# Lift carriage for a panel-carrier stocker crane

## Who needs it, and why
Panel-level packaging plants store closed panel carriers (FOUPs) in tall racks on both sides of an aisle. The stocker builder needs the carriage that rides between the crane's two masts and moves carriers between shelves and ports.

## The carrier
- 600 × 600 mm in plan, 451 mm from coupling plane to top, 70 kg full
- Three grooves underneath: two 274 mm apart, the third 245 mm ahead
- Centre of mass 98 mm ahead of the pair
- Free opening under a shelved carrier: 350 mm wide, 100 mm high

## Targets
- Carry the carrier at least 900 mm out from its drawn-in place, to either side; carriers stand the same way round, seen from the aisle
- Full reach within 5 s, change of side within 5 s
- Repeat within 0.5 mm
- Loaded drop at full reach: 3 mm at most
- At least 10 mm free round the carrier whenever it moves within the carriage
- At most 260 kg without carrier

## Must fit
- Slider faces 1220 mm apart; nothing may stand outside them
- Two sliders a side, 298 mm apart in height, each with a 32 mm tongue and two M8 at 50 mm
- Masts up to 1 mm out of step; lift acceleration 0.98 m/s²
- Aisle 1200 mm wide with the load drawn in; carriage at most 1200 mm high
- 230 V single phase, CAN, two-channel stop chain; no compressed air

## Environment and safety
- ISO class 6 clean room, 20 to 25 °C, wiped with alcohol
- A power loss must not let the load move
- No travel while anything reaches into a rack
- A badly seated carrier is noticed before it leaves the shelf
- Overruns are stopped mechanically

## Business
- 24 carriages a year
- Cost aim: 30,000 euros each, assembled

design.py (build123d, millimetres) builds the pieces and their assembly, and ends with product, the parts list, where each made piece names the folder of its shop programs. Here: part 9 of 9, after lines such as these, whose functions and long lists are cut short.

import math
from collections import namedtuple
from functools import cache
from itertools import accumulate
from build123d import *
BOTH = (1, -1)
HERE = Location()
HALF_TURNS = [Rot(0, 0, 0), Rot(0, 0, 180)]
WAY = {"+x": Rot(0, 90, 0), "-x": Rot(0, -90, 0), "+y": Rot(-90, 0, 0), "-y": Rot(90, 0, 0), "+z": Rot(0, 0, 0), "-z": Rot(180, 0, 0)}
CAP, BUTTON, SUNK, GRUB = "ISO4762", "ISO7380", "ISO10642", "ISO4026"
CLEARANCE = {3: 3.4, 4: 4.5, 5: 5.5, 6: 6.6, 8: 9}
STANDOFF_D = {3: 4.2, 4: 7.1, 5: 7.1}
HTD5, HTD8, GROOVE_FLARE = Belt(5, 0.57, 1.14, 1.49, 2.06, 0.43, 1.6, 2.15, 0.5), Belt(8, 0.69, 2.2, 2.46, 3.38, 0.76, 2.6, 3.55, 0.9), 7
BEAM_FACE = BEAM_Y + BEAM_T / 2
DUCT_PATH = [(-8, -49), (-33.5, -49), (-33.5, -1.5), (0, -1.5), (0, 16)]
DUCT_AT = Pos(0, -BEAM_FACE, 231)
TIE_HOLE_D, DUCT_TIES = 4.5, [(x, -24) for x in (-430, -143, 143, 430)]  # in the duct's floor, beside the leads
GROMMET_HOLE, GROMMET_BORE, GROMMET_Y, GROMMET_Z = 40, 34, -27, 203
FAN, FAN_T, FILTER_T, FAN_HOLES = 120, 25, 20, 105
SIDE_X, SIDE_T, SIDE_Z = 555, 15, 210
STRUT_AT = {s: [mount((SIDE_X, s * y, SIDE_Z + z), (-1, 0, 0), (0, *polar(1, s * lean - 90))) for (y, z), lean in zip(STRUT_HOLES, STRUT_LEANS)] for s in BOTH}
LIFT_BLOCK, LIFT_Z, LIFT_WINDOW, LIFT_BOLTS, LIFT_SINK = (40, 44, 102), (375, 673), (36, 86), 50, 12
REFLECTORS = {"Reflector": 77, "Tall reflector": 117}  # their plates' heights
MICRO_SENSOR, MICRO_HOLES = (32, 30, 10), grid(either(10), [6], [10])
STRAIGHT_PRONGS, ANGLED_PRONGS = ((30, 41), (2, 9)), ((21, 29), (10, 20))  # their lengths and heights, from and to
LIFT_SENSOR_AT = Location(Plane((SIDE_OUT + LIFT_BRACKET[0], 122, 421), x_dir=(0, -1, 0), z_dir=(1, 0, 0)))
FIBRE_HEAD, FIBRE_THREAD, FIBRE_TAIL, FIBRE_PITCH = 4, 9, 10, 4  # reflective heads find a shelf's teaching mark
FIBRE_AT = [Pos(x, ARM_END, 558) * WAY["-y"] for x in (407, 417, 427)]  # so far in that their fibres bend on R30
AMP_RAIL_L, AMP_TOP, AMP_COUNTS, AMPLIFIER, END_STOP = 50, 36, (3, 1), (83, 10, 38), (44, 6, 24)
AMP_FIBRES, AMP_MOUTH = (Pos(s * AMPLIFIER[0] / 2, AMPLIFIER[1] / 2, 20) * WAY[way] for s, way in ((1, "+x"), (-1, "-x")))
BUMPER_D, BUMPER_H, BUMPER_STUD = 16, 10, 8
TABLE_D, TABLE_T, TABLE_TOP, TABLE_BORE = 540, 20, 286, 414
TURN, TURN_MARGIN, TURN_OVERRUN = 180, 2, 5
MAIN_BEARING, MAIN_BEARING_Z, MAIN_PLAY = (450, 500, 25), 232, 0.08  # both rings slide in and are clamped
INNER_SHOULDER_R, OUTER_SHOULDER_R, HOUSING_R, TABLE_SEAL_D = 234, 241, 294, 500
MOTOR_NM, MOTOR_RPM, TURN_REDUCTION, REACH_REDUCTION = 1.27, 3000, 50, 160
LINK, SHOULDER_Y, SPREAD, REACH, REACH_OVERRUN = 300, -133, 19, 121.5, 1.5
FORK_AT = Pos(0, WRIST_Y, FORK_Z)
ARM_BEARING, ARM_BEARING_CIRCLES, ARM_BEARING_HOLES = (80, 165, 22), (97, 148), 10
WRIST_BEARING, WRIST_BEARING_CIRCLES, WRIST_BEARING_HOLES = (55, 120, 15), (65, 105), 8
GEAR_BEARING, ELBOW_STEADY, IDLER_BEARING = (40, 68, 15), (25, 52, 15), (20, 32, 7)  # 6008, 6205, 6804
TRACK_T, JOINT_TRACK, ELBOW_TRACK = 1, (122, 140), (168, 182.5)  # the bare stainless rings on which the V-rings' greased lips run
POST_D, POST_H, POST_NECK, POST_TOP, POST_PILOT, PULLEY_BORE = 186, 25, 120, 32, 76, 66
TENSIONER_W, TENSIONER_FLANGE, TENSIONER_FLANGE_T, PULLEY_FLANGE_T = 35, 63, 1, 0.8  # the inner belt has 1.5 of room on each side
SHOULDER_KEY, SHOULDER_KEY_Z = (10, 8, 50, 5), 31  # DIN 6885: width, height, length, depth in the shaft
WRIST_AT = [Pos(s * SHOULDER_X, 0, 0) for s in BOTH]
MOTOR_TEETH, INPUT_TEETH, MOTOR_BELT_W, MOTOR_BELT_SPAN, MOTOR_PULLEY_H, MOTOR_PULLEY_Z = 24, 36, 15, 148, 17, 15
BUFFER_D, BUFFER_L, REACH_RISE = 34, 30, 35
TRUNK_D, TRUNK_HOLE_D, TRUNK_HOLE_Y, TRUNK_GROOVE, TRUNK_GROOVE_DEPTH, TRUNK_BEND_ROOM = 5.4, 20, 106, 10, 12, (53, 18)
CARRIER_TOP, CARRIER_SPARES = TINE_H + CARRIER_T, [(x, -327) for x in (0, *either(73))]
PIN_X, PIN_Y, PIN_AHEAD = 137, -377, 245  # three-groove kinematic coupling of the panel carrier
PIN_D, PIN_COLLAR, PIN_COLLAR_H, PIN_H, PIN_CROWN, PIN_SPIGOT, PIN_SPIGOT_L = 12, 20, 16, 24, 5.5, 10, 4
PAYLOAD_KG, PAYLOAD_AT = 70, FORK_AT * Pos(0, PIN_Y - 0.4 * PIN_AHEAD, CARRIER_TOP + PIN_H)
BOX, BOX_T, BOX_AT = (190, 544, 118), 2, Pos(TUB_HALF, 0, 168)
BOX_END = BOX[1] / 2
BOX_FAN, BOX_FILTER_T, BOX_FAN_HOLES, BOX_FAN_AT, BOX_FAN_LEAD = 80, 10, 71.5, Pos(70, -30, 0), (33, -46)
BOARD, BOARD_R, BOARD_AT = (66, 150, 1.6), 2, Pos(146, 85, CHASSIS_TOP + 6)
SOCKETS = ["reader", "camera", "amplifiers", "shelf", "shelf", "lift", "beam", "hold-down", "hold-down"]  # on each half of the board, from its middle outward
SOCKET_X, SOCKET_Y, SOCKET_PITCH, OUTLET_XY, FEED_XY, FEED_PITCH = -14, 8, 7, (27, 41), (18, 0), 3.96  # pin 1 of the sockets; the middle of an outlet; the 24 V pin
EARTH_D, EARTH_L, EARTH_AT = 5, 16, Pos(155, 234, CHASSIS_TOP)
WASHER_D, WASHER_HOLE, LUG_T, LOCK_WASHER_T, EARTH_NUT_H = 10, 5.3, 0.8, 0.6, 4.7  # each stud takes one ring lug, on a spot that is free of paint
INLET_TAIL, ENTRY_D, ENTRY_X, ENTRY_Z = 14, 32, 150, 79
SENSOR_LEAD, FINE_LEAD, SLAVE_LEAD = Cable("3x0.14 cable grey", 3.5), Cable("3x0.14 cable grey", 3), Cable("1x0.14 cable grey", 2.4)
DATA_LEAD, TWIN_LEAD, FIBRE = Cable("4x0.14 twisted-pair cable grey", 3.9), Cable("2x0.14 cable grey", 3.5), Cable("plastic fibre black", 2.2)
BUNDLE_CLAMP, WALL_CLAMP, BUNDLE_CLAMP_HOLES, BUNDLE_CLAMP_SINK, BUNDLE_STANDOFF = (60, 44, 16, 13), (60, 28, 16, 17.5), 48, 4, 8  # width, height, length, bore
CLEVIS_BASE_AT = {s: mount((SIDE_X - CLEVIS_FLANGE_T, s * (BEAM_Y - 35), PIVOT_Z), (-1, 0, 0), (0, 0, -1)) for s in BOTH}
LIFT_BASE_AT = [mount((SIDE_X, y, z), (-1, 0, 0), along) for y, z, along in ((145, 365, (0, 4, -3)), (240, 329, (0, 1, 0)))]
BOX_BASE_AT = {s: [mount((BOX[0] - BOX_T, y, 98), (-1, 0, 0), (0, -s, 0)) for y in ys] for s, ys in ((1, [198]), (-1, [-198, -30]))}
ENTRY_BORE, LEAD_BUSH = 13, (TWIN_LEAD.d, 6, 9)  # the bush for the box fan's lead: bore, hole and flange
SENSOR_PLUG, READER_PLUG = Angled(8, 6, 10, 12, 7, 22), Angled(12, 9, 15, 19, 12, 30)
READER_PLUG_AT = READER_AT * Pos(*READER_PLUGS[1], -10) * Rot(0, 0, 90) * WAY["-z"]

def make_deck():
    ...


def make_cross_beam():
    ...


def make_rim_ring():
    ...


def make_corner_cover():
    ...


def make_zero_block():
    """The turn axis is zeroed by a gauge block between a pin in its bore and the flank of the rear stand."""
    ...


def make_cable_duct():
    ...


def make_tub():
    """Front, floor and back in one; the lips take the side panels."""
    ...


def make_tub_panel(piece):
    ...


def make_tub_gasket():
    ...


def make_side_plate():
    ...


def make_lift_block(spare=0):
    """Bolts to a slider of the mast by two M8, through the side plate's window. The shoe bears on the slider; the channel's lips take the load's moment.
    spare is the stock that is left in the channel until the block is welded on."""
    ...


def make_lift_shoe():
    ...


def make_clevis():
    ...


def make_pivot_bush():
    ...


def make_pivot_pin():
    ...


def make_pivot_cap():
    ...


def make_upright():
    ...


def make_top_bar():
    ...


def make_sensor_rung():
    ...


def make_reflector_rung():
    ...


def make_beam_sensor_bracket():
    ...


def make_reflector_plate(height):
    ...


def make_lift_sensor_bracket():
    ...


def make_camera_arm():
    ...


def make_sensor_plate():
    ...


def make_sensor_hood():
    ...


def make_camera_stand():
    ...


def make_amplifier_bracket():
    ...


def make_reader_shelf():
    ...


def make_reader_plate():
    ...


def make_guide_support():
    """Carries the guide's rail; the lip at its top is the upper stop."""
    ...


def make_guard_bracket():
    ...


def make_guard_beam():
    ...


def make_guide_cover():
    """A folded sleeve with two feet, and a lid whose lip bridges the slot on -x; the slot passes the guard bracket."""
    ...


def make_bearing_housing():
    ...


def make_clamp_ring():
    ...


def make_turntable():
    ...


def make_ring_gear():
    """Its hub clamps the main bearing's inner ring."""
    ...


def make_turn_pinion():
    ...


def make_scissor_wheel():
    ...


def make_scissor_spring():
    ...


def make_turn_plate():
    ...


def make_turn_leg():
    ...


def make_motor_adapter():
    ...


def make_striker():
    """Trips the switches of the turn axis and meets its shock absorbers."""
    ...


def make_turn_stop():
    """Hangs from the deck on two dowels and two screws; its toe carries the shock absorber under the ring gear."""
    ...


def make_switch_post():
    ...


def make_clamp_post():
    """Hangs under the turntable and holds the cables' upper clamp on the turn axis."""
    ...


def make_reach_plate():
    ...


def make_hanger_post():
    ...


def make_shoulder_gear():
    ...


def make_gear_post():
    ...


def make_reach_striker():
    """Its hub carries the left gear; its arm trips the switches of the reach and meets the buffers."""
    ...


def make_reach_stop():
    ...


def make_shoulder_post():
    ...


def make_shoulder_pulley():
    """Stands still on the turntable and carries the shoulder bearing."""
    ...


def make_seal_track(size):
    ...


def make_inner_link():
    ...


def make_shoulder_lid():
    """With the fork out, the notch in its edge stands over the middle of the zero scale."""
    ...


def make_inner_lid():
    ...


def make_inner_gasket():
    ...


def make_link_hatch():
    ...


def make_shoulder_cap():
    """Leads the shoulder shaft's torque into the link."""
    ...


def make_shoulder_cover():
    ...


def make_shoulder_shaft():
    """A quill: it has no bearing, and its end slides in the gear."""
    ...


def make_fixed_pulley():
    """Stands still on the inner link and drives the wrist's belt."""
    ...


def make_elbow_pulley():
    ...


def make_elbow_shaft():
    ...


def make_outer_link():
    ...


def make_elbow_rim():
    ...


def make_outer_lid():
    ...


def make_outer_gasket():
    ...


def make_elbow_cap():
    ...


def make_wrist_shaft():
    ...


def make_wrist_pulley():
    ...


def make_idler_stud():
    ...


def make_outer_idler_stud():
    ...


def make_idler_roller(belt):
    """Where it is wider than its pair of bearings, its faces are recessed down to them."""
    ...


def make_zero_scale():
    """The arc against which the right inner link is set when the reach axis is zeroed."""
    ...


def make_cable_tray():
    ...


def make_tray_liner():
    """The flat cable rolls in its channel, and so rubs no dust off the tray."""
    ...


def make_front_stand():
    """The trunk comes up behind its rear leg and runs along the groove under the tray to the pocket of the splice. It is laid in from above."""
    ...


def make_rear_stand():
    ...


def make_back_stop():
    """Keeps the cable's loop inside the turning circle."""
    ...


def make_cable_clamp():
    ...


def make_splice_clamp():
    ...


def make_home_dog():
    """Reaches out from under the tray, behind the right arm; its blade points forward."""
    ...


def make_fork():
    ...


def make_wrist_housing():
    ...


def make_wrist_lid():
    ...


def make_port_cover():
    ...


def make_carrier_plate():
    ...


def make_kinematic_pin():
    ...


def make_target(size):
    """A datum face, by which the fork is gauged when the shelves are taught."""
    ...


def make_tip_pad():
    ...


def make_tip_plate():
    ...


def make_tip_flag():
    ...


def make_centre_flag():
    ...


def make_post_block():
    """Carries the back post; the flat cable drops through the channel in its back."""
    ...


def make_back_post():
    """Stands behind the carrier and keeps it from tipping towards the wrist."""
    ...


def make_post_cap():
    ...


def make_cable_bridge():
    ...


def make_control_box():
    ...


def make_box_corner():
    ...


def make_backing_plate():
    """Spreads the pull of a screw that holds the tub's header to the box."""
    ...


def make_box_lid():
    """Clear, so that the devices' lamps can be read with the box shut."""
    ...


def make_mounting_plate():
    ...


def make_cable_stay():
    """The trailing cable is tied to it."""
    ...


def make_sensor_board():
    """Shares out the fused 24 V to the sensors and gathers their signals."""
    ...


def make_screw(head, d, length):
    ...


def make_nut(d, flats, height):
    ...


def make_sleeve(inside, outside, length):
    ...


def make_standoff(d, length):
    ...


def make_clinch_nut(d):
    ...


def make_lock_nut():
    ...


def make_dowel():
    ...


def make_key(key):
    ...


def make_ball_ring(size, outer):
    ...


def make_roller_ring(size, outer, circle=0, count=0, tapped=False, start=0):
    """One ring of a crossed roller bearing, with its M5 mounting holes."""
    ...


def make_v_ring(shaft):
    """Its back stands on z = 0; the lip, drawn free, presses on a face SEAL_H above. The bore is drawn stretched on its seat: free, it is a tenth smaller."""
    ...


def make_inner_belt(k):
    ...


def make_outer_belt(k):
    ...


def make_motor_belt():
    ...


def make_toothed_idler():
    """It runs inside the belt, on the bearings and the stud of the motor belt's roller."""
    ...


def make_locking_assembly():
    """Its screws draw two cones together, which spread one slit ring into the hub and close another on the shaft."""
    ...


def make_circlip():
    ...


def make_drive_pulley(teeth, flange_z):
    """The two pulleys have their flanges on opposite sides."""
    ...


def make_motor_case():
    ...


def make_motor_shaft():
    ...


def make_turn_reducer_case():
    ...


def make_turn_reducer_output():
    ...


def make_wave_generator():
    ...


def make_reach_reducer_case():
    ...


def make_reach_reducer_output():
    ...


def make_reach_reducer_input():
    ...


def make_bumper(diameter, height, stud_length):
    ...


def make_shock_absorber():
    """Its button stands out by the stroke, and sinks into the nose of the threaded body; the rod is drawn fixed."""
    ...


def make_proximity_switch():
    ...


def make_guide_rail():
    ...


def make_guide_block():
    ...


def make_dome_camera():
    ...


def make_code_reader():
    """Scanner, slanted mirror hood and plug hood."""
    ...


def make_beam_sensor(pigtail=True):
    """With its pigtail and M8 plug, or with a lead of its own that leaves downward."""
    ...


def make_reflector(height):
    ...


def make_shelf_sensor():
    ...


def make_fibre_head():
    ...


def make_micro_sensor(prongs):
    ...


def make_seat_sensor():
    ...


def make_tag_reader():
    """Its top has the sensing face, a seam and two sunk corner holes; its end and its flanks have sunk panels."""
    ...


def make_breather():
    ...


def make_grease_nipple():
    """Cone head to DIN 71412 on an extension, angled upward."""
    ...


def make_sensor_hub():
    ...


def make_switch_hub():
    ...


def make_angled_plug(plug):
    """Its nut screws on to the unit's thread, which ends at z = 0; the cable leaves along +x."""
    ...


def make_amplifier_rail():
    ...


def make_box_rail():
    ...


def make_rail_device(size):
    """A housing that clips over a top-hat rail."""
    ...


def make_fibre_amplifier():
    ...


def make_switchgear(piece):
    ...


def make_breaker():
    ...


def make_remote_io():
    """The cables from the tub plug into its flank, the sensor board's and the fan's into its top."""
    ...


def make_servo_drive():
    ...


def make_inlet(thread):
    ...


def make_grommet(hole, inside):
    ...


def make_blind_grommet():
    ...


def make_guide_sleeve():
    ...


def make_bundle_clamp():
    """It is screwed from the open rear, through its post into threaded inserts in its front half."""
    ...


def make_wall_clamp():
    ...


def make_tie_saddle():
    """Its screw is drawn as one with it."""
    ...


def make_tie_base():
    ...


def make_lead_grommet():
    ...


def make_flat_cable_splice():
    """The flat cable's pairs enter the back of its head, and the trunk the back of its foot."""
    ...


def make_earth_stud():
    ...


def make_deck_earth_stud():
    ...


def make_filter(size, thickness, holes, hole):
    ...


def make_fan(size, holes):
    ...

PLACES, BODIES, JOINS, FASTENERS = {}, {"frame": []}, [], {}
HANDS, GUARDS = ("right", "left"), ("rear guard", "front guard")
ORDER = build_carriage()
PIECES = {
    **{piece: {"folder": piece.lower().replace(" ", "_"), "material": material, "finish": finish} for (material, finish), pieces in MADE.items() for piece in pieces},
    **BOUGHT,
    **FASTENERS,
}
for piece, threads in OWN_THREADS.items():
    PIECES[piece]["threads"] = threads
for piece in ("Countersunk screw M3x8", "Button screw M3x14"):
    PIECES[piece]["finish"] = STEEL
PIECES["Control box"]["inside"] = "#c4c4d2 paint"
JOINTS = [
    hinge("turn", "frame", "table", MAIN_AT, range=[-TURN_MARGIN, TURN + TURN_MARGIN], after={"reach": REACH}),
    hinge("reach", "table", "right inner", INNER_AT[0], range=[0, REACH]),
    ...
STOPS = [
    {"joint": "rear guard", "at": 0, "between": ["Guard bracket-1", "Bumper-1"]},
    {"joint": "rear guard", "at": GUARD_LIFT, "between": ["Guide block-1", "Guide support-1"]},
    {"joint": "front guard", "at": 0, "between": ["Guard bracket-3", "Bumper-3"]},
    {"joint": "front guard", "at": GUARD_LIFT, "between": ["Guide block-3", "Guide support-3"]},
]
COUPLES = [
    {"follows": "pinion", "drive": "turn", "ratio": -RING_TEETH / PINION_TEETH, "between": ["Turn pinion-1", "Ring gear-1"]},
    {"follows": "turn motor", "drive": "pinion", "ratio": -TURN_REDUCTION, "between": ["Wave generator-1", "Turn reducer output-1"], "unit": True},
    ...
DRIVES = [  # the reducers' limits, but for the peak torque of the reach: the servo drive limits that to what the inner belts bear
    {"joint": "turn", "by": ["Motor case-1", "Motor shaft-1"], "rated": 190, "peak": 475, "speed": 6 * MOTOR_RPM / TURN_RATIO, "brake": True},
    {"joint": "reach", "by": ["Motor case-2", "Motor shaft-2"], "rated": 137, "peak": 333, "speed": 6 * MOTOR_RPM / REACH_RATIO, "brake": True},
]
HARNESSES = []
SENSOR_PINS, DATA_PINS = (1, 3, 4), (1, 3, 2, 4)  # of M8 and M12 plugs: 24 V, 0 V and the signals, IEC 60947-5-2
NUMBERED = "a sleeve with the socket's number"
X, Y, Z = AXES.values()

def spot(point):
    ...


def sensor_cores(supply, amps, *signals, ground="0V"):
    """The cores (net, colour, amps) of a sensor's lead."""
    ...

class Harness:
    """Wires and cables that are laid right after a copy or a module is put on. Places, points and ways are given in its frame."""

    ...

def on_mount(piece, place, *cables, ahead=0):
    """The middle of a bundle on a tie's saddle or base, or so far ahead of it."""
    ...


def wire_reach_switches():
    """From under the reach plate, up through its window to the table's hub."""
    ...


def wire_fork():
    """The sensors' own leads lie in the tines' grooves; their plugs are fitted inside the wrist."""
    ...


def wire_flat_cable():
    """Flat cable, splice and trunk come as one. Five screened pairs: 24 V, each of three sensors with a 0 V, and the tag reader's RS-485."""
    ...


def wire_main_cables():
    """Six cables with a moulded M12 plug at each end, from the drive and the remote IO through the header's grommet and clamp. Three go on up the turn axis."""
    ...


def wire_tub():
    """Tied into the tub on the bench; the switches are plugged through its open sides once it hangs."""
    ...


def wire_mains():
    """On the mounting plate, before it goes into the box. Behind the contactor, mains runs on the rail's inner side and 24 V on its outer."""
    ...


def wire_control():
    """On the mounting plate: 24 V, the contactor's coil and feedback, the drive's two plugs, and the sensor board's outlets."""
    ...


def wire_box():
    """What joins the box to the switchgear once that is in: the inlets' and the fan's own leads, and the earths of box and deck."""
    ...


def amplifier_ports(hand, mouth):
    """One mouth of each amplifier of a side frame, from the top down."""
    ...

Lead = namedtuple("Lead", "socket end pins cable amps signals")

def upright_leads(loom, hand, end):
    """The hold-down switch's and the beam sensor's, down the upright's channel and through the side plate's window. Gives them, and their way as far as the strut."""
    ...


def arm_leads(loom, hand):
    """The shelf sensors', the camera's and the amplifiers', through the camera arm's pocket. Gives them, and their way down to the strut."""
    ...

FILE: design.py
def frame_leads(loom, hand, end):
    """The leads of one end of a side frame, down its strut to the base on the clevis. Gives them and that base."""
    upper, lower = STRUT_AT[end][1:]
    leads, way = upright_leads(loom, hand, end)
    cables = [lead.cable for lead in leads]
    first = loom.tie(f"{hand} strut 1", "Tie saddle", upper, *cables)
    loom.dress(*way, on_mount("Tie saddle", upper, *cables, ahead=-70), first, cover="grey ties")
    past_flange = [on_mount("Tie saddle", upper, *cables, ahead=18), (SIDE_X - 16, end * 215, 480), (SIDE_X - 16, end * 242, 440)]
    if end > 0:
        more, way = arm_leads(loom, hand)
    else:
        plug, (x, _, z) = loom.angled("reader", "Code reader", "M12 4", "Reader plug", READER_PLUG, READER_PLUG_AT)
        more, way = [Lead("reader", plug, DATA_PINS, DATA_LEAD, 0.19, "AB")], [plug, (x, -205, z), (SIDE_X - 20, -205, 492), *(Vector(p) - (4, 0, 0) for p in past_flange[2:])]
    leads += more
    cables = [lead.cable for lead in leads]
    second = loom.tie(f"{hand} strut 2", "Tie saddle", lower, *cables)
    before, behind = (on_mount("Tie saddle", lower, *cables, ahead=y) for y in (-22, 27))
    loom.dress(first, *past_flange, before, second)
    loom.dress(*way, before, second)
    if end > 0:
        tail = LIFT_SENSOR_AT * Pos(0, 0, MICRO_SENSOR[2] / 2) * WAY["-y"]
        leads.append(Lead("lift", loom.end("lift sensor", "Micro sensor", "lead", tail), None, FINE_LEAD, 0.03, "A"))
        cables.append(FINE_LEAD)
    clevis, above = loom.tie(f"{hand} clevis", "Tie base", CLEVIS_BASE_AT[end], *cables), on_mount("Tie base", CLEVIS_BASE_AT[end], *cables, ahead=-43)
    loom.dress(second, behind, above, clevis, cover="grey ties")
    if end > 0:
        ties = [loom.tie(f"lift {k + 1}", "Tie base", at, FINE_LEAD) for k, at in enumerate(LIFT_BASE_AT)]
        corner, (start, foot) = spot(tail * Pos(0, 0, 17)), (on_mount("Tie base", LIFT_BASE_AT[0], FINE_LEAD, ahead=y) for y in (-29, 60))
        loom.dress("lift sensor", corner, (start.X, corner.Y, corner.Z), start, ties[0], foot, ties[1], (foot.X, 262, foot.Z), (above.X, above.Y, foot.Z - 12), clevis)
    return leads, clevis, above


def wire_side_frames(end, half):
    """Both side frames' leads at one end of the machine. Those of the left frame cross in the duct; all rise into the box by one bush, and fan out over the board."""
    loom, leads = Harness(f"{half.title()} sensors", "Guide cover-4"), []
    entry, side_y, low = spot(BOX_AT * Pos(ENTRY_X, end * BOX_END, ENTRY_Z)), BOX_END + 25, DUCT_AT.position.Z + DUCT_PATH[0][1] + 5
    riser = loom.hold("riser", (entry.X, end * side_y, entry.Z - 26), Z)
    for s, turn, hand in zip(BOTH, HALF_TURNS, HANDS):
        loom.frame = turn
        more, clevis, (x, y, _) = frame_leads(loom, hand, s * end)
        loom.frame, leads = HERE, leads + more
        if hand == "right":
            loom.dress(clevis, (x, y, low + 12), (entry.X, end * side_y, low + 12), riser, cover="grey ties")
            continue
        duct_y = end * (BEAM_FACE + 14)
        duct = loom.nearest("Cable duct", (0, duct_y, low))
        ties = [loom.hold(f"duct {k + 1}", (u, duct_y, low), X, tie=duct) for k, (u, _) in enumerate(DUCT_TIES)]
        loom.dress(clevis, (-x, -y, low + 8), (-entry.X - 10, duct_y, low), ties[0], cover="grey ties")
        loom.dress(*ties, **{"in": duct})
        loom.dress(ties[-1], (entry.X + 8, duct_y, low), (entry.X, end * side_y, low), riser, cover="grey ties")
    loom.frame, cables = BOX_AT, [lead.cable for lead in leads]
    bush, bases = loom.clamp("bush", "Grommet", (ENTRY_X, end * BOX_END, ENTRY_Z), Y), BOX_BASE_AT[end]
    ties = [loom.tie(f"box {k + 1}", "Tie base", at, *cables) for k, at in enumerate(bases)]
    loom.dress(riser, (ENTRY_X, end * side_y, ENTRY_Z), bush, (ENTRY_X, end * (BOX_END - 22), ENTRY_Z), on_mount("Tie base", bases[0], *cables, ahead=-24), *ties, cover="grey ties")
    free, title = dict(enumerate(SOCKETS)), half.upper()
    for lead in leads:
        if lead.amps:
            k = min(n for n, socket in free.items() if socket == lead.socket)
            socket = loom.socket(f"J{2 + k + (len(SOCKETS) + 1) * (end < 0)}", fitted_in_place=True, keyed=NUMBERED)
            poles = {"reader": 4, "camera": 4, "amplifiers": 5}.get(free.pop(k), 3)
            x, y, _ = spot(BOARD_AT * Pos(SOCKET_X + 1.25 * (poles - 1), end * (SOCKET_Y + SOCKET_PITCH * k)))
            loom.dress(ties[-1], on_mount("Tie base", bases[-1], *cables, ahead=22), (x, y, 92 - 5 * k), socket)
        supply = f"24V_{title}_{'DATA' if lead.socket in ('reader', 'camera') else 'SENSORS'}"
        cores = sensor_cores(supply, lead.amps, *(f"{title}_{k + 1}{letter}" for letter in lead.signals), ground="GND")
        pins, first = [1, 2, *(3 + "ABC".index(letter) for letter in lead.signals)], 0 if lead.amps else 2
        loom.cable(lead.cable, lead.end, socket, cores[first:], lead.pins, pins[first:])


def wire_fibres(turn, hand):
    """Each head's two fibres, cut to length, are clamped in its amplifier."""
    k = HANDS.index(hand)
    loom = Harness(f"{hand.title()} fibres", f"Fibre amplifier-{sum(AMP_COUNTS[:k + 1])}", turn)
    for n, (at, port, length) in enumerate(zip(FIBRE_AT, amplifier_ports(hand, AMP_FIBRES), (195, 180, 170)), 1):
        head, amplifier = loom.end(f"head {n}", "Fibre head", "lead", at * Pos(0, 0, FIBRE_TAIL)), loom.end(f"amplifier {n}", "Fibre amplifier", "spring", port, pitch=FIBRE_PITCH)
        loom.hang(head, length, spot(at * Pos(0, 0, FIBRE_TAIL)) + (33, -33, 3), port.position + (-33, 35, -3), amplifier)
        loom.cables += [{"kind": FIBRE.kind, "d": FIBRE.d, "from": head, "to": amplifier} for _ in ("out", "back")]


for wire in (wire_reach_switches, wire_flat_cable, wire_fork, wire_mains, wire_control, wire_box, wire_main_cables, wire_tub):
    wire()
for side, title, side_turn, side_hand in zip(BOTH, ("rear", "front"), HALF_TURNS, HANDS):
    wire_fibres(side_turn, side_hand)
    wire_side_frames(side, title)

if __name__ == "__main__":
    assembly = Compound(children=[
        *[at * make_cross_beam() for at in PLACES["Cross beam"]],  # Cross beam
        *[at * make_dowel() for at in PLACES["Dowel"]],  # Dowel
        *[at * make_deck() for at in PLACES["Deck"]],  # Deck
        *[at * make_bearing_housing() for at in PLACES["Bearing housing"]],  # Bearing housing
        *[at * make_grease_nipple() for at in PLACES["Grease nipple"]],  # Grease nipple
        *[at * make_turn_leg() for at in PLACES["Turn leg"]],  # Turn leg
        *[at * make_turn_stop() for at in PLACES["Turn stop"]],  # Turn stop
        *[at * make_shock_absorber() for at in PLACES["Shock absorber"]],  # Shock absorber
        *[at * make_bumper(BUMPER_D, BUMPER_H, BUMPER_STUD) for at in PLACES["Bumper"]],  # Bumper
        *[at * make_switch_post() for at in PLACES["Switch post"]],  # Switch post
        *[at * make_proximity_switch() for at in PLACES["Proximity switch"]],  # Proximity switch
        *[at * make_nut(8, 13, 4) for at in PLACES["Switch nut"]],  # Switch nut
        *[at * make_roller_ring(MAIN_BEARING, True) for at in PLACES["Main bearing outer"]],  # Main bearing outer
        *[at * make_roller_ring(MAIN_BEARING, False) for at in PLACES["Main bearing inner"]],  # Main bearing inner
        *[at * make_clamp_ring() for at in PLACES["Clamp ring"]],  # Clamp ring
        *[at * make_turntable() for at in PLACES["Turntable"]],  # Turntable
        *[at * make_v_ring(TABLE_SEAL_D) for at in PLACES["Table seal"]],  # Table seal
        *[at * make_sleeve(TRUNK_D, TRUNK_HOLE_D, TABLE_T) for at in PLACES["Trunk grommet"]],  # Trunk grommet
        *[at * make_ring_gear() for at in PLACES["Ring gear"]],  # Ring gear
        *[at * make_striker() for at in PLACES["Striker"]],  # Striker
        *[at * make_clamp_post() for at in PLACES["Clamp post"]],  # Clamp post
        *[at * make_bundle_clamp() for at in PLACES["Bundle clamp"]],  # Bundle clamp
        *[at * make_hanger_post() for at in PLACES["Hanger post"]],  # Hanger post
        *[at * make_motor_case() for at in PLACES["Motor case"]],  # Motor case
        *[at * make_motor_shaft() for at in PLACES["Motor shaft"]],  # Motor shaft
        *[at * make_motor_adapter() for at in PLACES["Motor adapter"]],  # Motor adapter
        *[at * make_turn_plate() for at in PLACES["Turn plate"]],  # Turn plate
        *[at * make_turn_reducer_case() for at in PLACES["Turn reducer case"]],  # Turn reducer case
        *[at * make_turn_reducer_output() for at in PLACES["Turn reducer output"]],  # Turn reducer output
        *[at * make_wave_generator() for at in PLACES["Wave generator"]],  # Wave generator
        *[at * make_turn_pinion() for at in PLACES["Turn pinion"]],  # Turn pinion
        *[at * make_scissor_wheel() for at in PLACES["Scissor wheel"]],  # Scissor wheel
        *[at * make_scissor_spring() for at in PLACES["Scissor spring"]],  # Scissor spring
        *[at * make_circlip() for at in PLACES["Circlip"]],  # Circlip
        *[at * make_rim_ring() for at in PLACES["Rim ring"]],  # Rim ring
        *[at * make_corner_cover() for at in PLACES["Corner cover"]],  # Corner cover
        *[at * make_zero_block() for at in PLACES["Zero block"]],  # Zero block
        *[at * make_shoulder_post() for at in PLACES["Shoulder post"]],  # Shoulder post
        *[at * make_v_ring(POST_NECK) for at in PLACES["Joint seal"]],  # Joint seal
        *[at * make_seal_track(JOINT_TRACK) for at in PLACES["Joint seal track"]],  # Joint seal track
        *[at * make_zero_scale() for at in PLACES["Zero scale"]],  # Zero scale
        *[at * make_inner_link() for at in PLACES["Inner link"]],  # Inner link
        *[at * make_roller_ring(ARM_BEARING, True, ARM_BEARING_CIRCLES[1], ARM_BEARING_HOLES, True, 18) for at in PLACES["Arm bearing outer"]],  # Arm bearing outer
        *[at * make_roller_ring(ARM_BEARING, False, ARM_BEARING_CIRCLES[0], ARM_BEARING_HOLES) for at in PLACES["Arm bearing inner"]],  # Arm bearing inner
        *[at * make_ball_ring(ELBOW_STEADY, True) for at in PLACES["Elbow steady outer"]],  # Elbow steady outer
        *[at * make_ball_ring(ELBOW_STEADY, False) for at in PLACES["Elbow steady inner"]],  # Elbow steady inner
        *[at * make_v_ring(ARM_BEARING[1]) for at in PLACES["Elbow seal"]],  # Elbow seal
        *[at * make_seal_track(ELBOW_TRACK) for at in PLACES["Elbow seal track"]],  # Elbow seal track
        *[at * make_fixed_pulley() for at in PLACES["Fixed pulley"]],  # Fixed pulley
        *[at * make_shoulder_pulley() for at in PLACES["Shoulder pulley"]],  # Shoulder pulley
        *[at * make_idler_roller(HTD5) for at in PLACES["Idler roller"]],  # Idler roller
        *[at * make_idler_roller(HTD8) for at in PLACES["Outer idler roller"]],  # Outer idler roller
        *[at * make_toothed_idler() for at in PLACES["Toothed idler"]],  # Toothed idler
        *[at * make_ball_ring(IDLER_BEARING, True) for at in PLACES["Idler bearing outer"]],  # Idler bearing outer

        *[at * make_ball_ring(IDLER_BEARING, False) for at in PLACES["Idler bearing inner"]],  # Idler bearing inner
        *[at * make_idler_stud() for at in PLACES["Idler stud"]],  # Idler stud
        *[at * make_outer_idler_stud() for at in PLACES["Outer idler stud"]],  # Outer idler stud
        *[at * make_link_hatch() for at in PLACES["Link hatch"]],  # Link hatch
        *[at * make_outer_link() for at in PLACES["Outer link"]],  # Outer link
        *[at * make_roller_ring(WRIST_BEARING, True, WRIST_BEARING_CIRCLES[1], WRIST_BEARING_HOLES) for at in PLACES["Wrist bearing outer"]],  # Wrist bearing outer
        *[at * make_roller_ring(WRIST_BEARING, False, WRIST_BEARING_CIRCLES[0], WRIST_BEARING_HOLES, True) for at in PLACES["Wrist bearing inner"]],  # Wrist bearing inner
        *[at * make_wrist_shaft() for at in PLACES["Wrist shaft"]],  # Wrist shaft
        *[at * make_wrist_pulley() for at in PLACES["Wrist pulley"]],  # Wrist pulley
        *[at * make_outer_belt(0) for at in PLACES["Outer belt"]],  # Outer belt
        *[at * make_outer_belt(1) for at in PLACES["Left outer belt"]],  # Left outer belt
        *[at * make_outer_gasket() for at in PLACES["Outer gasket"]],  # Outer gasket
        *[at * make_outer_lid() for at in PLACES["Outer lid"]],  # Outer lid
        *[at * make_elbow_rim() for at in PLACES["Elbow rim"]],  # Elbow rim
        *[at * make_elbow_shaft() for at in PLACES["Elbow shaft"]],  # Elbow shaft
        *[at * make_elbow_pulley() for at in PLACES["Elbow pulley"]],  # Elbow pulley
        *[at * make_locking_assembly() for at in PLACES["Locking assembly"]],  # Locking assembly
        *[at * make_nut(16, 24, 8) for at in PLACES["Thin nut M16"]],  # Thin nut M16
        *[at * make_elbow_cap() for at in PLACES["Elbow cap"]],  # Elbow cap
        *[at * make_inner_belt(0) for at in PLACES["Inner belt"]],  # Inner belt
        *[at * make_inner_belt(1) for at in PLACES["Left inner belt"]],  # Left inner belt
        *[at * make_inner_gasket() for at in PLACES["Inner gasket"]],  # Inner gasket
        *[at * make_inner_lid() for at in PLACES["Inner lid"]],  # Inner lid
        *[at * make_shoulder_lid() for at in PLACES["Shoulder lid"]],  # Shoulder lid
        *[at * make_breather() for at in PLACES["Breather"]],  # Breather
        *[at * make_shoulder_cap() for at in PLACES["Shoulder cap"]],  # Shoulder cap
        *[at * make_shoulder_shaft() for at in PLACES["Shoulder shaft"]],  # Shoulder shaft
        *[at * make_shoulder_cover() for at in PLACES["Shoulder cover"]],  # Shoulder cover
        *[at * make_key(SHOULDER_KEY) for at in PLACES["Shoulder key"]],  # Shoulder key
        *[at * make_shoulder_gear() for at in PLACES["Shoulder gear"]],  # Shoulder gear
        *[at * make_reach_plate() for at in PLACES["Reach plate"]],  # Reach plate
        *[at * make_guide_sleeve() for at in PLACES["Guide sleeve"]],  # Guide sleeve
        *[at * make_lead_grommet() for at in PLACES["Lead grommet"]],  # Lead grommet
        *[at * make_reach_stop() for at in PLACES["Reach stop"]],  # Reach stop
        *[at * make_bumper(BUFFER_D, BUFFER_L, 2 * BUMPER_STUD) for at in PLACES["Reach buffer"]],  # Reach buffer
        *[at * make_gear_post() for at in PLACES["Gear post"]],  # Gear post
        *[at * make_reach_striker() for at in PLACES["Reach striker"]],  # Reach striker
        *[at * make_ball_ring(GEAR_BEARING, True) for at in PLACES["Gear bearing outer"]],  # Gear bearing outer
        *[at * make_ball_ring(GEAR_BEARING, False) for at in PLACES["Gear bearing inner"]],  # Gear bearing inner
        *[at * make_reach_reducer_case() for at in PLACES["Reach reducer case"]],  # Reach reducer case
        *[at * make_reach_reducer_output() for at in PLACES["Reach reducer output"]],  # Reach reducer output
        *[at * make_reach_reducer_input() for at in PLACES["Reach reducer input"]],  # Reach reducer input
        *[at * make_drive_pulley(INPUT_TEETH, MOTOR_PULLEY_H - PULLEY_FLANGE_T) for at in PLACES["Input pulley"]],  # Input pulley
        *[at * make_drive_pulley(MOTOR_TEETH, 0) for at in PLACES["Motor pulley"]],  # Motor pulley
        *[at * make_motor_belt() for at in PLACES["Motor belt"]],  # Motor belt
        *[at * make_front_stand() for at in PLACES["Front stand"]],  # Front stand
        *[at * make_rear_stand() for at in PLACES["Rear stand"]],  # Rear stand
        *[at * make_cable_tray() for at in PLACES["Cable tray"]],  # Cable tray
        *[at * make_back_stop() for at in PLACES["Back stop"]],  # Back stop
        *[at * make_cable_clamp() for at in PLACES["Cable clamp"]],  # Cable clamp
        *[at * make_splice_clamp() for at in PLACES["Splice clamp"]],  # Splice clamp
        *[at * make_home_dog() for at in PLACES["Home dog"]],  # Home dog
        *[at * make_flat_cable_splice() for at in PLACES["Flat cable splice"]],  # Flat cable splice
        *[at * make_tray_liner() for at in PLACES["Tray liner"]],  # Tray liner
        *[at * make_carrier_plate() for at in PLACES["Carrier plate"]],  # Carrier plate
        *[at * make_kinematic_pin() for at in PLACES["Kinematic pin"]],  # Kinematic pin
        *[at * make_seat_sensor() for at in PLACES["Seat sensor"]],  # Seat sensor
        *[at * make_fork() for at in PLACES["Fork"]],  # Fork
        *[at * make_tip_pad() for at in PLACES["Tip pad"]],  # Tip pad
        *[at * make_tip_plate() for at in PLACES["Tip plate"]],  # Tip plate
        *[at * make_tip_flag() for at in PLACES["Tip flag"]],  # Tip flag
        *[at * make_centre_flag() for at in PLACES["Centre flag"]],  # Centre flag
        *[at * make_tag_reader() for at in PLACES["Tag reader"]],  # Tag reader
        *[at * make_target("large") for at in PLACES["Large target"]],  # Large target
        *[at * make_target("small") for at in PLACES["Small target"]],  # Small target
        *[at * make_wrist_housing() for at in PLACES["Wrist housing"]],  # Wrist housing
        *[at * make_micro_sensor(ANGLED_PRONGS) for at in PLACES["End sensor"]],  # End sensor
        *[at * make_micro_sensor(STRAIGHT_PRONGS) for at in PLACES["Micro sensor"]],  # Micro sensor
        *[at * make_sensor_hub() for at in PLACES["Sensor hub"]],  # Sensor hub
        *[at * make_switch_hub() for at in PLACES["Switch hub"]],  # Switch hub
        *[at * make_port_cover() for at in PLACES["Port cover"]],  # Port cover
        *[at * make_post_block() for at in PLACES["Post block"]],  # Post block
        *[at * make_wrist_lid() for at in PLACES["Wrist lid"]],  # Wrist lid
        *[at * make_cable_bridge() for at in PLACES["Cable bridge"]],  # Cable bridge
        *[at * make_back_post() for at in PLACES["Back post"]],  # Back post
        *[at * make_post_cap() for at in PLACES["Post cap"]],  # Post cap
        *[at * make_tub() for at in PLACES["Tub"]],  # Tub
        *[at * make_clinch_nut(4) for at in PLACES["Clinch nut"]],  # Clinch nut
        *[at * make_clinch_nut(3) for at in PLACES["Box clinch nut"]],  # Box clinch nut
        *[at * make_lock_nut() for at in PLACES["Lock nut"]],  # Lock nut
        *[at * make_standoff(5, 12) for at in PLACES["Tub standoff"]],  # Tub standoff
        *[at * make_standoff(4, 20) for at in PLACES["Fan standoff"]],  # Fan standoff
        *[at * make_standoff(4, BUNDLE_STANDOFF) for at in PLACES["Clamp standoff"]],  # Clamp standoff
        *[at * make_wall_clamp() for at in PLACES["Wall clamp"]],  # Wall clamp
        *[at * make_filter(FAN, FILTER_T, FAN_HOLES, STANDOFF_D[4] + 0.4) for at in PLACES["Filter"]],  # Filter
        *[at * make_fan(FAN, FAN_HOLES) for at in PLACES["Fan"]],  # Fan
        *[at * make_tub_gasket() for at in PLACES["Tub gasket"]],  # Tub gasket
        *[at * make_tub_panel("Tub panel") for at in PLACES["Tub panel"]],  # Tub panel
        *[at * make_tub_panel("Tub door") for at in PLACES["Tub door"]],  # Tub door
        *[at * make_tub_panel("Tub header") for at in PLACES["Tub header"]],  # Tub header
        *[at * make_grommet(GROMMET_HOLE, GROMMET_BORE) for at in PLACES["Tub grommet"]],  # Tub grommet
        *[at * make_grommet(ENTRY_D, ENTRY_BORE) for at in PLACES["Grommet"]],  # Grommet
        *[at * make_cable_duct() for at in PLACES["Cable duct"]],  # Cable duct
        *[at * make_blind_grommet() for at in PLACES["Blind grommet"]],  # Blind grommet
        *[at * make_side_plate() for at in PLACES["Side plate"]],  # Side plate
        *[at * make_lift_block() for at in PLACES["Lift block"]],  # Lift block
        *[at * make_lift_shoe() for at in PLACES["Lift shoe"]],  # Lift shoe
        *[at * make_clevis() for at in PLACES["Clevis"]],  # Clevis
        *[at * make_pivot_bush() for at in PLACES["Pivot bush"]],  # Pivot bush
        *[at * make_upright() for at in PLACES["Upright"]],  # Upright
        *[at * make_top_bar() for at in PLACES["Top bar"]],  # Top bar
        *[at * make_sensor_rung() for at in PLACES["Sensor rung"]],  # Sensor rung
        *[at * make_beam_sensor_bracket() for at in PLACES["Beam sensor bracket"]],  # Beam sensor bracket
        *[at * make_beam_sensor() for at in PLACES["Beam sensor"]],  # Beam sensor
        *[at * make_beam_sensor(False) for at in PLACES["Low beam sensor"]],  # Low beam sensor
        *[at * make_angled_plug(SENSOR_PLUG) for at in PLACES["Sensor plug"]],  # Sensor plug
        *[at * make_angled_plug(READER_PLUG) for at in PLACES["Reader plug"]],  # Reader plug
        *[at * make_lift_sensor_bracket() for at in PLACES["Lift sensor bracket"]],  # Lift sensor bracket
        *[at * make_reader_shelf() for at in PLACES["Reader shelf"]],  # Reader shelf
        *[at * make_reader_plate() for at in PLACES["Reader plate"]],  # Reader plate
        *[at * make_code_reader() for at in PLACES["Code reader"]],  # Code reader
        *[at * make_camera_stand() for at in PLACES["Camera stand"]],  # Camera stand
        *[at * make_dome_camera() for at in PLACES["Dome camera"]],  # Dome camera
        *[at * make_camera_arm() for at in PLACES["Camera arm"]],  # Camera arm
        *[at * make_sensor_plate() for at in PLACES["Sensor plate"]],  # Sensor plate
        *[at * make_shelf_sensor() for at in PLACES["Shelf sensor"]],  # Shelf sensor
        *[at * make_sensor_hood() for at in PLACES["Sensor hood"]],  # Sensor hood
        *[at * make_amplifier_bracket() for at in PLACES["Amplifier bracket"]],  # Amplifier bracket
        *[at * make_amplifier_rail() for at in PLACES["Amplifier rail"]],  # Amplifier rail
        *[at * make_fibre_amplifier() for at in PLACES["Fibre amplifier"]],  # Fibre amplifier
        *[at * make_rail_device(END_STOP) for at in PLACES["End stop"]],  # End stop
        *[at * make_fibre_head() for at in PLACES["Fibre head"]],  # Fibre head
        *[at * make_tie_saddle() for at in PLACES["Tie saddle"]],  # Tie saddle
        *[at * make_tie_base() for at in PLACES["Tie base"]],  # Tie base
        *[at * make_earth_stud() for at in PLACES["Earth stud"]],  # Earth stud
        *[at * make_deck_earth_stud() for at in PLACES["Deck earth stud"]],  # Deck earth stud
        *[at * make_sleeve(WASHER_HOLE, WASHER_D, LOCK_WASHER_T) for at in PLACES["Lock washer"]],  # Lock washer
        *[at * make_nut(EARTH_D, 8, EARTH_NUT_H) for at in PLACES["Earth nut"]],  # Earth nut
        *[at * make_reflector_rung() for at in PLACES["Reflector rung"]],  # Reflector rung
        *[at * make_reflector_plate(REFLECTORS["Reflector"]) for at in PLACES["Reflector plate"]],  # Reflector plate
        *[at * make_reflector(REFLECTORS["Reflector"]) for at in PLACES["Reflector"]],  # Reflector
        *[at * make_reflector_plate(REFLECTORS["Tall reflector"]) for at in PLACES["Tall reflector plate"]],  # Tall reflector plate
        *[at * make_reflector(REFLECTORS["Tall reflector"]) for at in PLACES["Tall reflector"]],  # Tall reflector
        *[at * make_pivot_pin() for at in PLACES["Pivot pin"]],  # Pivot pin
        *[at * make_pivot_cap() for at in PLACES["Pivot cap"]],  # Pivot cap
        *[at * make_mounting_plate() for at in PLACES["Mounting plate"]],  # Mounting plate
        *[at * make_standoff(3, 10) for at in PLACES["Board standoff"]],  # Board standoff
        *[at * make_sensor_board() for at in PLACES["Sensor board"]],  # Sensor board
        *[at * make_servo_drive() for at in PLACES["Servo drive"]],  # Servo drive
        *[at * make_box_rail() for at in PLACES["Box rail"]],  # Box rail
        *[at * make_remote_io() for at in PLACES["Remote IO"]],  # Remote IO
        *[at * make_switchgear("Safety relay") for at in PLACES["Safety relay"]],  # Safety relay
        *[at * make_switchgear("Power supply") for at in PLACES["Power supply"]],  # Power supply
        *[at * make_switchgear("Contactor") for at in PLACES["Contactor"]],  # Contactor
        *[at * make_switchgear("Mains filter") for at in PLACES["Mains filter"]],  # Mains filter
        *[at * make_breaker() for at in PLACES["Breaker"]],  # Breaker
        *[at * make_switchgear("Terminal block") for at in PLACES["Terminal block"]],  # Terminal block
        *[at * make_control_box() for at in PLACES["Control box"]],  # Control box
        *[at * make_box_corner() for at in PLACES["Box corner"]],  # Box corner
        *[at * make_backing_plate() for at in PLACES["Backing plate"]],  # Backing plate
        *[at * make_fan(BOX_FAN, BOX_FAN_HOLES) for at in PLACES["Box fan"]],  # Box fan
        *[at * make_filter(BOX_FAN, BOX_FILTER_T, BOX_FAN_HOLES, CLEARANCE[4]) for at in PLACES["Box filter"]],  # Box filter
        *[at * make_standoff(4, 8) for at in PLACES["Box standoff"]],  # Box standoff
        *[at * make_inlet(20) for at in PLACES["Power inlet"]],  # Power inlet
        *[at * make_nut(20, 30, 10) for at in PLACES["Thin nut M20"]],  # Thin nut M20
        *[at * make_inlet(16) for at in PLACES["Bus inlet"]],  # Bus inlet
        *[at * make_cable_stay() for at in PLACES["Cable stay"]],  # Cable stay
        *[at * make_box_lid() for at in PLACES["Box lid"]],  # Box lid
        *[at * make_guide_support() for at in PLACES["Guide support"]],  # Guide support
        *[at * make_guide_rail() for at in PLACES["Guide rail"]],  # Guide rail
        *[at * make_guide_block() for at in PLACES["Guide block"]],  # Guide block
        *[at * make_guard_bracket() for at in PLACES["Guard bracket"]],  # Guard bracket
        *[at * make_guard_beam() for at in PLACES["Guard beam"]],  # Guard beam
        *[at * make_guide_cover() for at in PLACES["Guide cover"]],  # Guide cover
        *[at * make_screw(SUNK, 3, 8) for at in PLACES["Countersunk screw M3x8"]],  # Countersunk screw M3x8
        *[at * make_screw(SUNK, 3, 10) for at in PLACES["Countersunk screw M3x10"]],  # Countersunk screw M3x10
        *[at * make_screw(SUNK, 3, 12) for at in PLACES["Countersunk screw M3x12"]],  # Countersunk screw M3x12
        *[at * make_screw(SUNK, 4, 10) for at in PLACES["Countersunk screw M4x10"]],  # Countersunk screw M4x10
        *[at * make_screw(SUNK, 4, 12) for at in PLACES["Countersunk screw M4x12"]],  # Countersunk screw M4x12
        *[at * make_screw(SUNK, 5, 16) for at in PLACES["Countersunk screw M5x16"]],  # Countersunk screw M5x16
        *[at * make_screw(SUNK, 6, 16) for at in PLACES["Countersunk screw M6x16"]],  # Countersunk screw M6x16
        *[at * make_screw(SUNK, 6, 20) for at in PLACES["Countersunk screw M6x20"]],  # Countersunk screw M6x20
        *[at * make_screw(SUNK, 8, 20) for at in PLACES["Countersunk screw M8x20"]],  # Countersunk screw M8x20
        *[at * make_screw(GRUB, 5, 8) for at in PLACES["Set screw M5x8"]],  # Set screw M5x8
        *[at * make_screw(GRUB, 6, 5) for at in PLACES["Set screw M6x5"]],  # Set screw M6x5
        *[at * make_screw(GRUB, 6, 12) for at in PLACES["Set screw M6x12"]],  # Set screw M6x12
        *[at * make_screw(GRUB, 8, 10) for at in PLACES["Set screw M8x10"]],  # Set screw M8x10
        *[at * make_screw(CAP, 3, 10) for at in PLACES["Cap screw M3x10"]],  # Cap screw M3x10
        *[at * make_screw(CAP, 3, 16) for at in PLACES["Cap screw M3x16"]],  # Cap screw M3x16
        *[at * make_screw(CAP, 4, 12) for at in PLACES["Cap screw M4x12"]],  # Cap screw M4x12
        *[at * make_screw(CAP, 4, 25) for at in PLACES["Cap screw M4x25"]],  # Cap screw M4x25
        *[at * make_screw(CAP, 4, 35) for at in PLACES["Cap screw M4x35"]],  # Cap screw M4x35
        *[at * make_screw(CAP, 4, 40) for at in PLACES["Cap screw M4x40"]],  # Cap screw M4x40
        *[at * make_screw(CAP, 4, 50) for at in PLACES["Cap screw M4x50"]],  # Cap screw M4x50
        *[at * make_screw(CAP, 5, 10) for at in PLACES["Cap screw M5x10"]],  # Cap screw M5x10
        *[at * make_screw(CAP, 5, 12) for at in PLACES["Cap screw M5x12"]],  # Cap screw M5x12
        *[at * make_screw(CAP, 5, 16) for at in PLACES["Cap screw M5x16"]],  # Cap screw M5x16
        *[at * make_screw(CAP, 5, 20) for at in PLACES["Cap screw M5x20"]],  # Cap screw M5x20
        *[at * make_screw(CAP, 5, 25) for at in PLACES["Cap screw M5x25"]],  # Cap screw M5x25
        *[at * make_screw(CAP, 5, 30) for at in PLACES["Cap screw M5x30"]],  # Cap screw M5x30
        *[at * make_screw(CAP, 5, 40) for at in PLACES["Cap screw M5x40"]],  # Cap screw M5x40
        *[at * make_screw(CAP, 5, 45) for at in PLACES["Cap screw M5x45"]],  # Cap screw M5x45
        *[at * make_screw(CAP, 5, 60) for at in PLACES["Cap screw M5x60"]],  # Cap screw M5x60
        *[at * make_screw(CAP, 5, 65) for at in PLACES["Cap screw M5x65"]],  # Cap screw M5x65
        *[at * make_screw(CAP, 6, 20) for at in PLACES["Cap screw M6x20"]],  # Cap screw M6x20
        *[at * make_screw(CAP, 6, 25) for at in PLACES["Cap screw M6x25"]],  # Cap screw M6x25
        *[at * make_screw(CAP, 6, 30) for at in PLACES["Cap screw M6x30"]],  # Cap screw M6x30
        *[at * make_screw(CAP, 6, 35) for at in PLACES["Cap screw M6x35"]],  # Cap screw M6x35
        *[at * make_screw(CAP, 6, 40) for at in PLACES["Cap screw M6x40"]],  # Cap screw M6x40
        *[at * make_screw(CAP, 8, 20) for at in PLACES["Cap screw M8x20"]],  # Cap screw M8x20
        *[at * make_screw(CAP, 8, 25) for at in PLACES["Cap screw M8x25"]],  # Cap screw M8x25
        *[at * make_screw(CAP, 8, 30) for at in PLACES["Cap screw M8x30"]],  # Cap screw M8x30
        *[at * make_screw(CAP, 8, 35) for at in PLACES["Cap screw M8x35"]],  # Cap screw M8x35
        *[at * make_screw(BUTTON, 3, 5) for at in PLACES["Button screw M3x5"]],  # Button screw M3x5
        *[at * make_screw(BUTTON, 3, 6) for at in PLACES["Button screw M3x6"]],  # Button screw M3x6
        *[at * make_screw(BUTTON, 3, 8) for at in PLACES["Button screw M3x8"]],  # Button screw M3x8
        *[at * make_screw(BUTTON, 3, 10) for at in PLACES["Button screw M3x10"]],  # Button screw M3x10
        *[at * make_screw(BUTTON, 3, 14) for at in PLACES["Button screw M3x14"]],  # Button screw M3x14
        *[at * make_screw(BUTTON, 3, 16) for at in PLACES["Button screw M3x16"]],  # Button screw M3x16
        *[at * make_screw(BUTTON, 3, 25) for at in PLACES["Button screw M3x25"]],  # Button screw M3x25
        *[at * make_screw(BUTTON, 4, 5) for at in PLACES["Button screw M4x5"]],  # Button screw M4x5
        *[at * make_screw(BUTTON, 4, 8) for at in PLACES["Button screw M4x8"]],  # Button screw M4x8
        *[at * make_screw(BUTTON, 4, 10) for at in PLACES["Button screw M4x10"]],  # Button screw M4x10
        *[at * make_screw(BUTTON, 4, 12) for at in PLACES["Button screw M4x12"]],  # Button screw M4x12
        *[at * make_screw(BUTTON, 5, 10) for at in PLACES["Button screw M5x10"]],  # Button screw M5x10
        *[at * make_screw(BUTTON, 5, 12) for at in PLACES["Button screw M5x12"]],  # Button screw M5x12
        *[at * make_screw(BUTTON, 5, 20) for at in PLACES["Button screw M5x20"]],  # Button screw M5x20
        *[at * make_screw(BUTTON, 6, 16) for at in PLACES["Button screw M6x16"]],  # Button screw M6x16
    ])

    product = {
        "name": "Crane carriage of a panel FOUP stocker",
        "yearly": 24,
        "part_of": "stocker crane",
        "stands": False,
        "mounted": [f"Lift block-{n}" for n in range(1, 5)],
        "pieces": PIECES,
        "bodies": BODIES,
        "joins": JOINS,
        "joints": JOINTS,
        "stops": STOPS,
        "loops": [{"between": ["fork", "left outer"], "at": list((FORK_AT * WRIST_AT[1]).position), "axis": [0, 0, 1]}],
        "couples": COUPLES,
        "drives": DRIVES,
        "tools": [{"on": "Carrier plate-1", "at": list(PAYLOAD_AT.position), "payload_kg": PAYLOAD_KG}],
        "carries": [{"on": ["Kinematic pin-1", "Kinematic pin-2", "Kinematic pin-3"], "newtons": 755}],  # 70 kg while the lift accelerates
        "harnesses": HARNESSES,
        "order": ORDER,
        "show": [
            {"move": {"reach": REACH}, "seconds": 2},
            {"move": {"turn": TURN}, "seconds": 2.5},
            {"move": {"reach": 0}, "seconds": 2},
        ],
        "spec": {
            "size": [1230, 2011, 1074],
            "mates": [
                *[[f"Lift block-{n}", f"holes {LIFT_BOLTS}"] for n in range(1, 5)],
                ["Carrier plate-1", "panel carrier pins", list((FORK_AT * Pos(0, PIN_Y, CARRIER_TOP + PIN_COLLAR_H)).position), [0, 0, 1]],
            ],
            "range_c": [20, 25],
            "rpm": MOTOR_RPM,
            "grams": 200000,
            "volts": 230,
            "watts": 900,
        },
    }
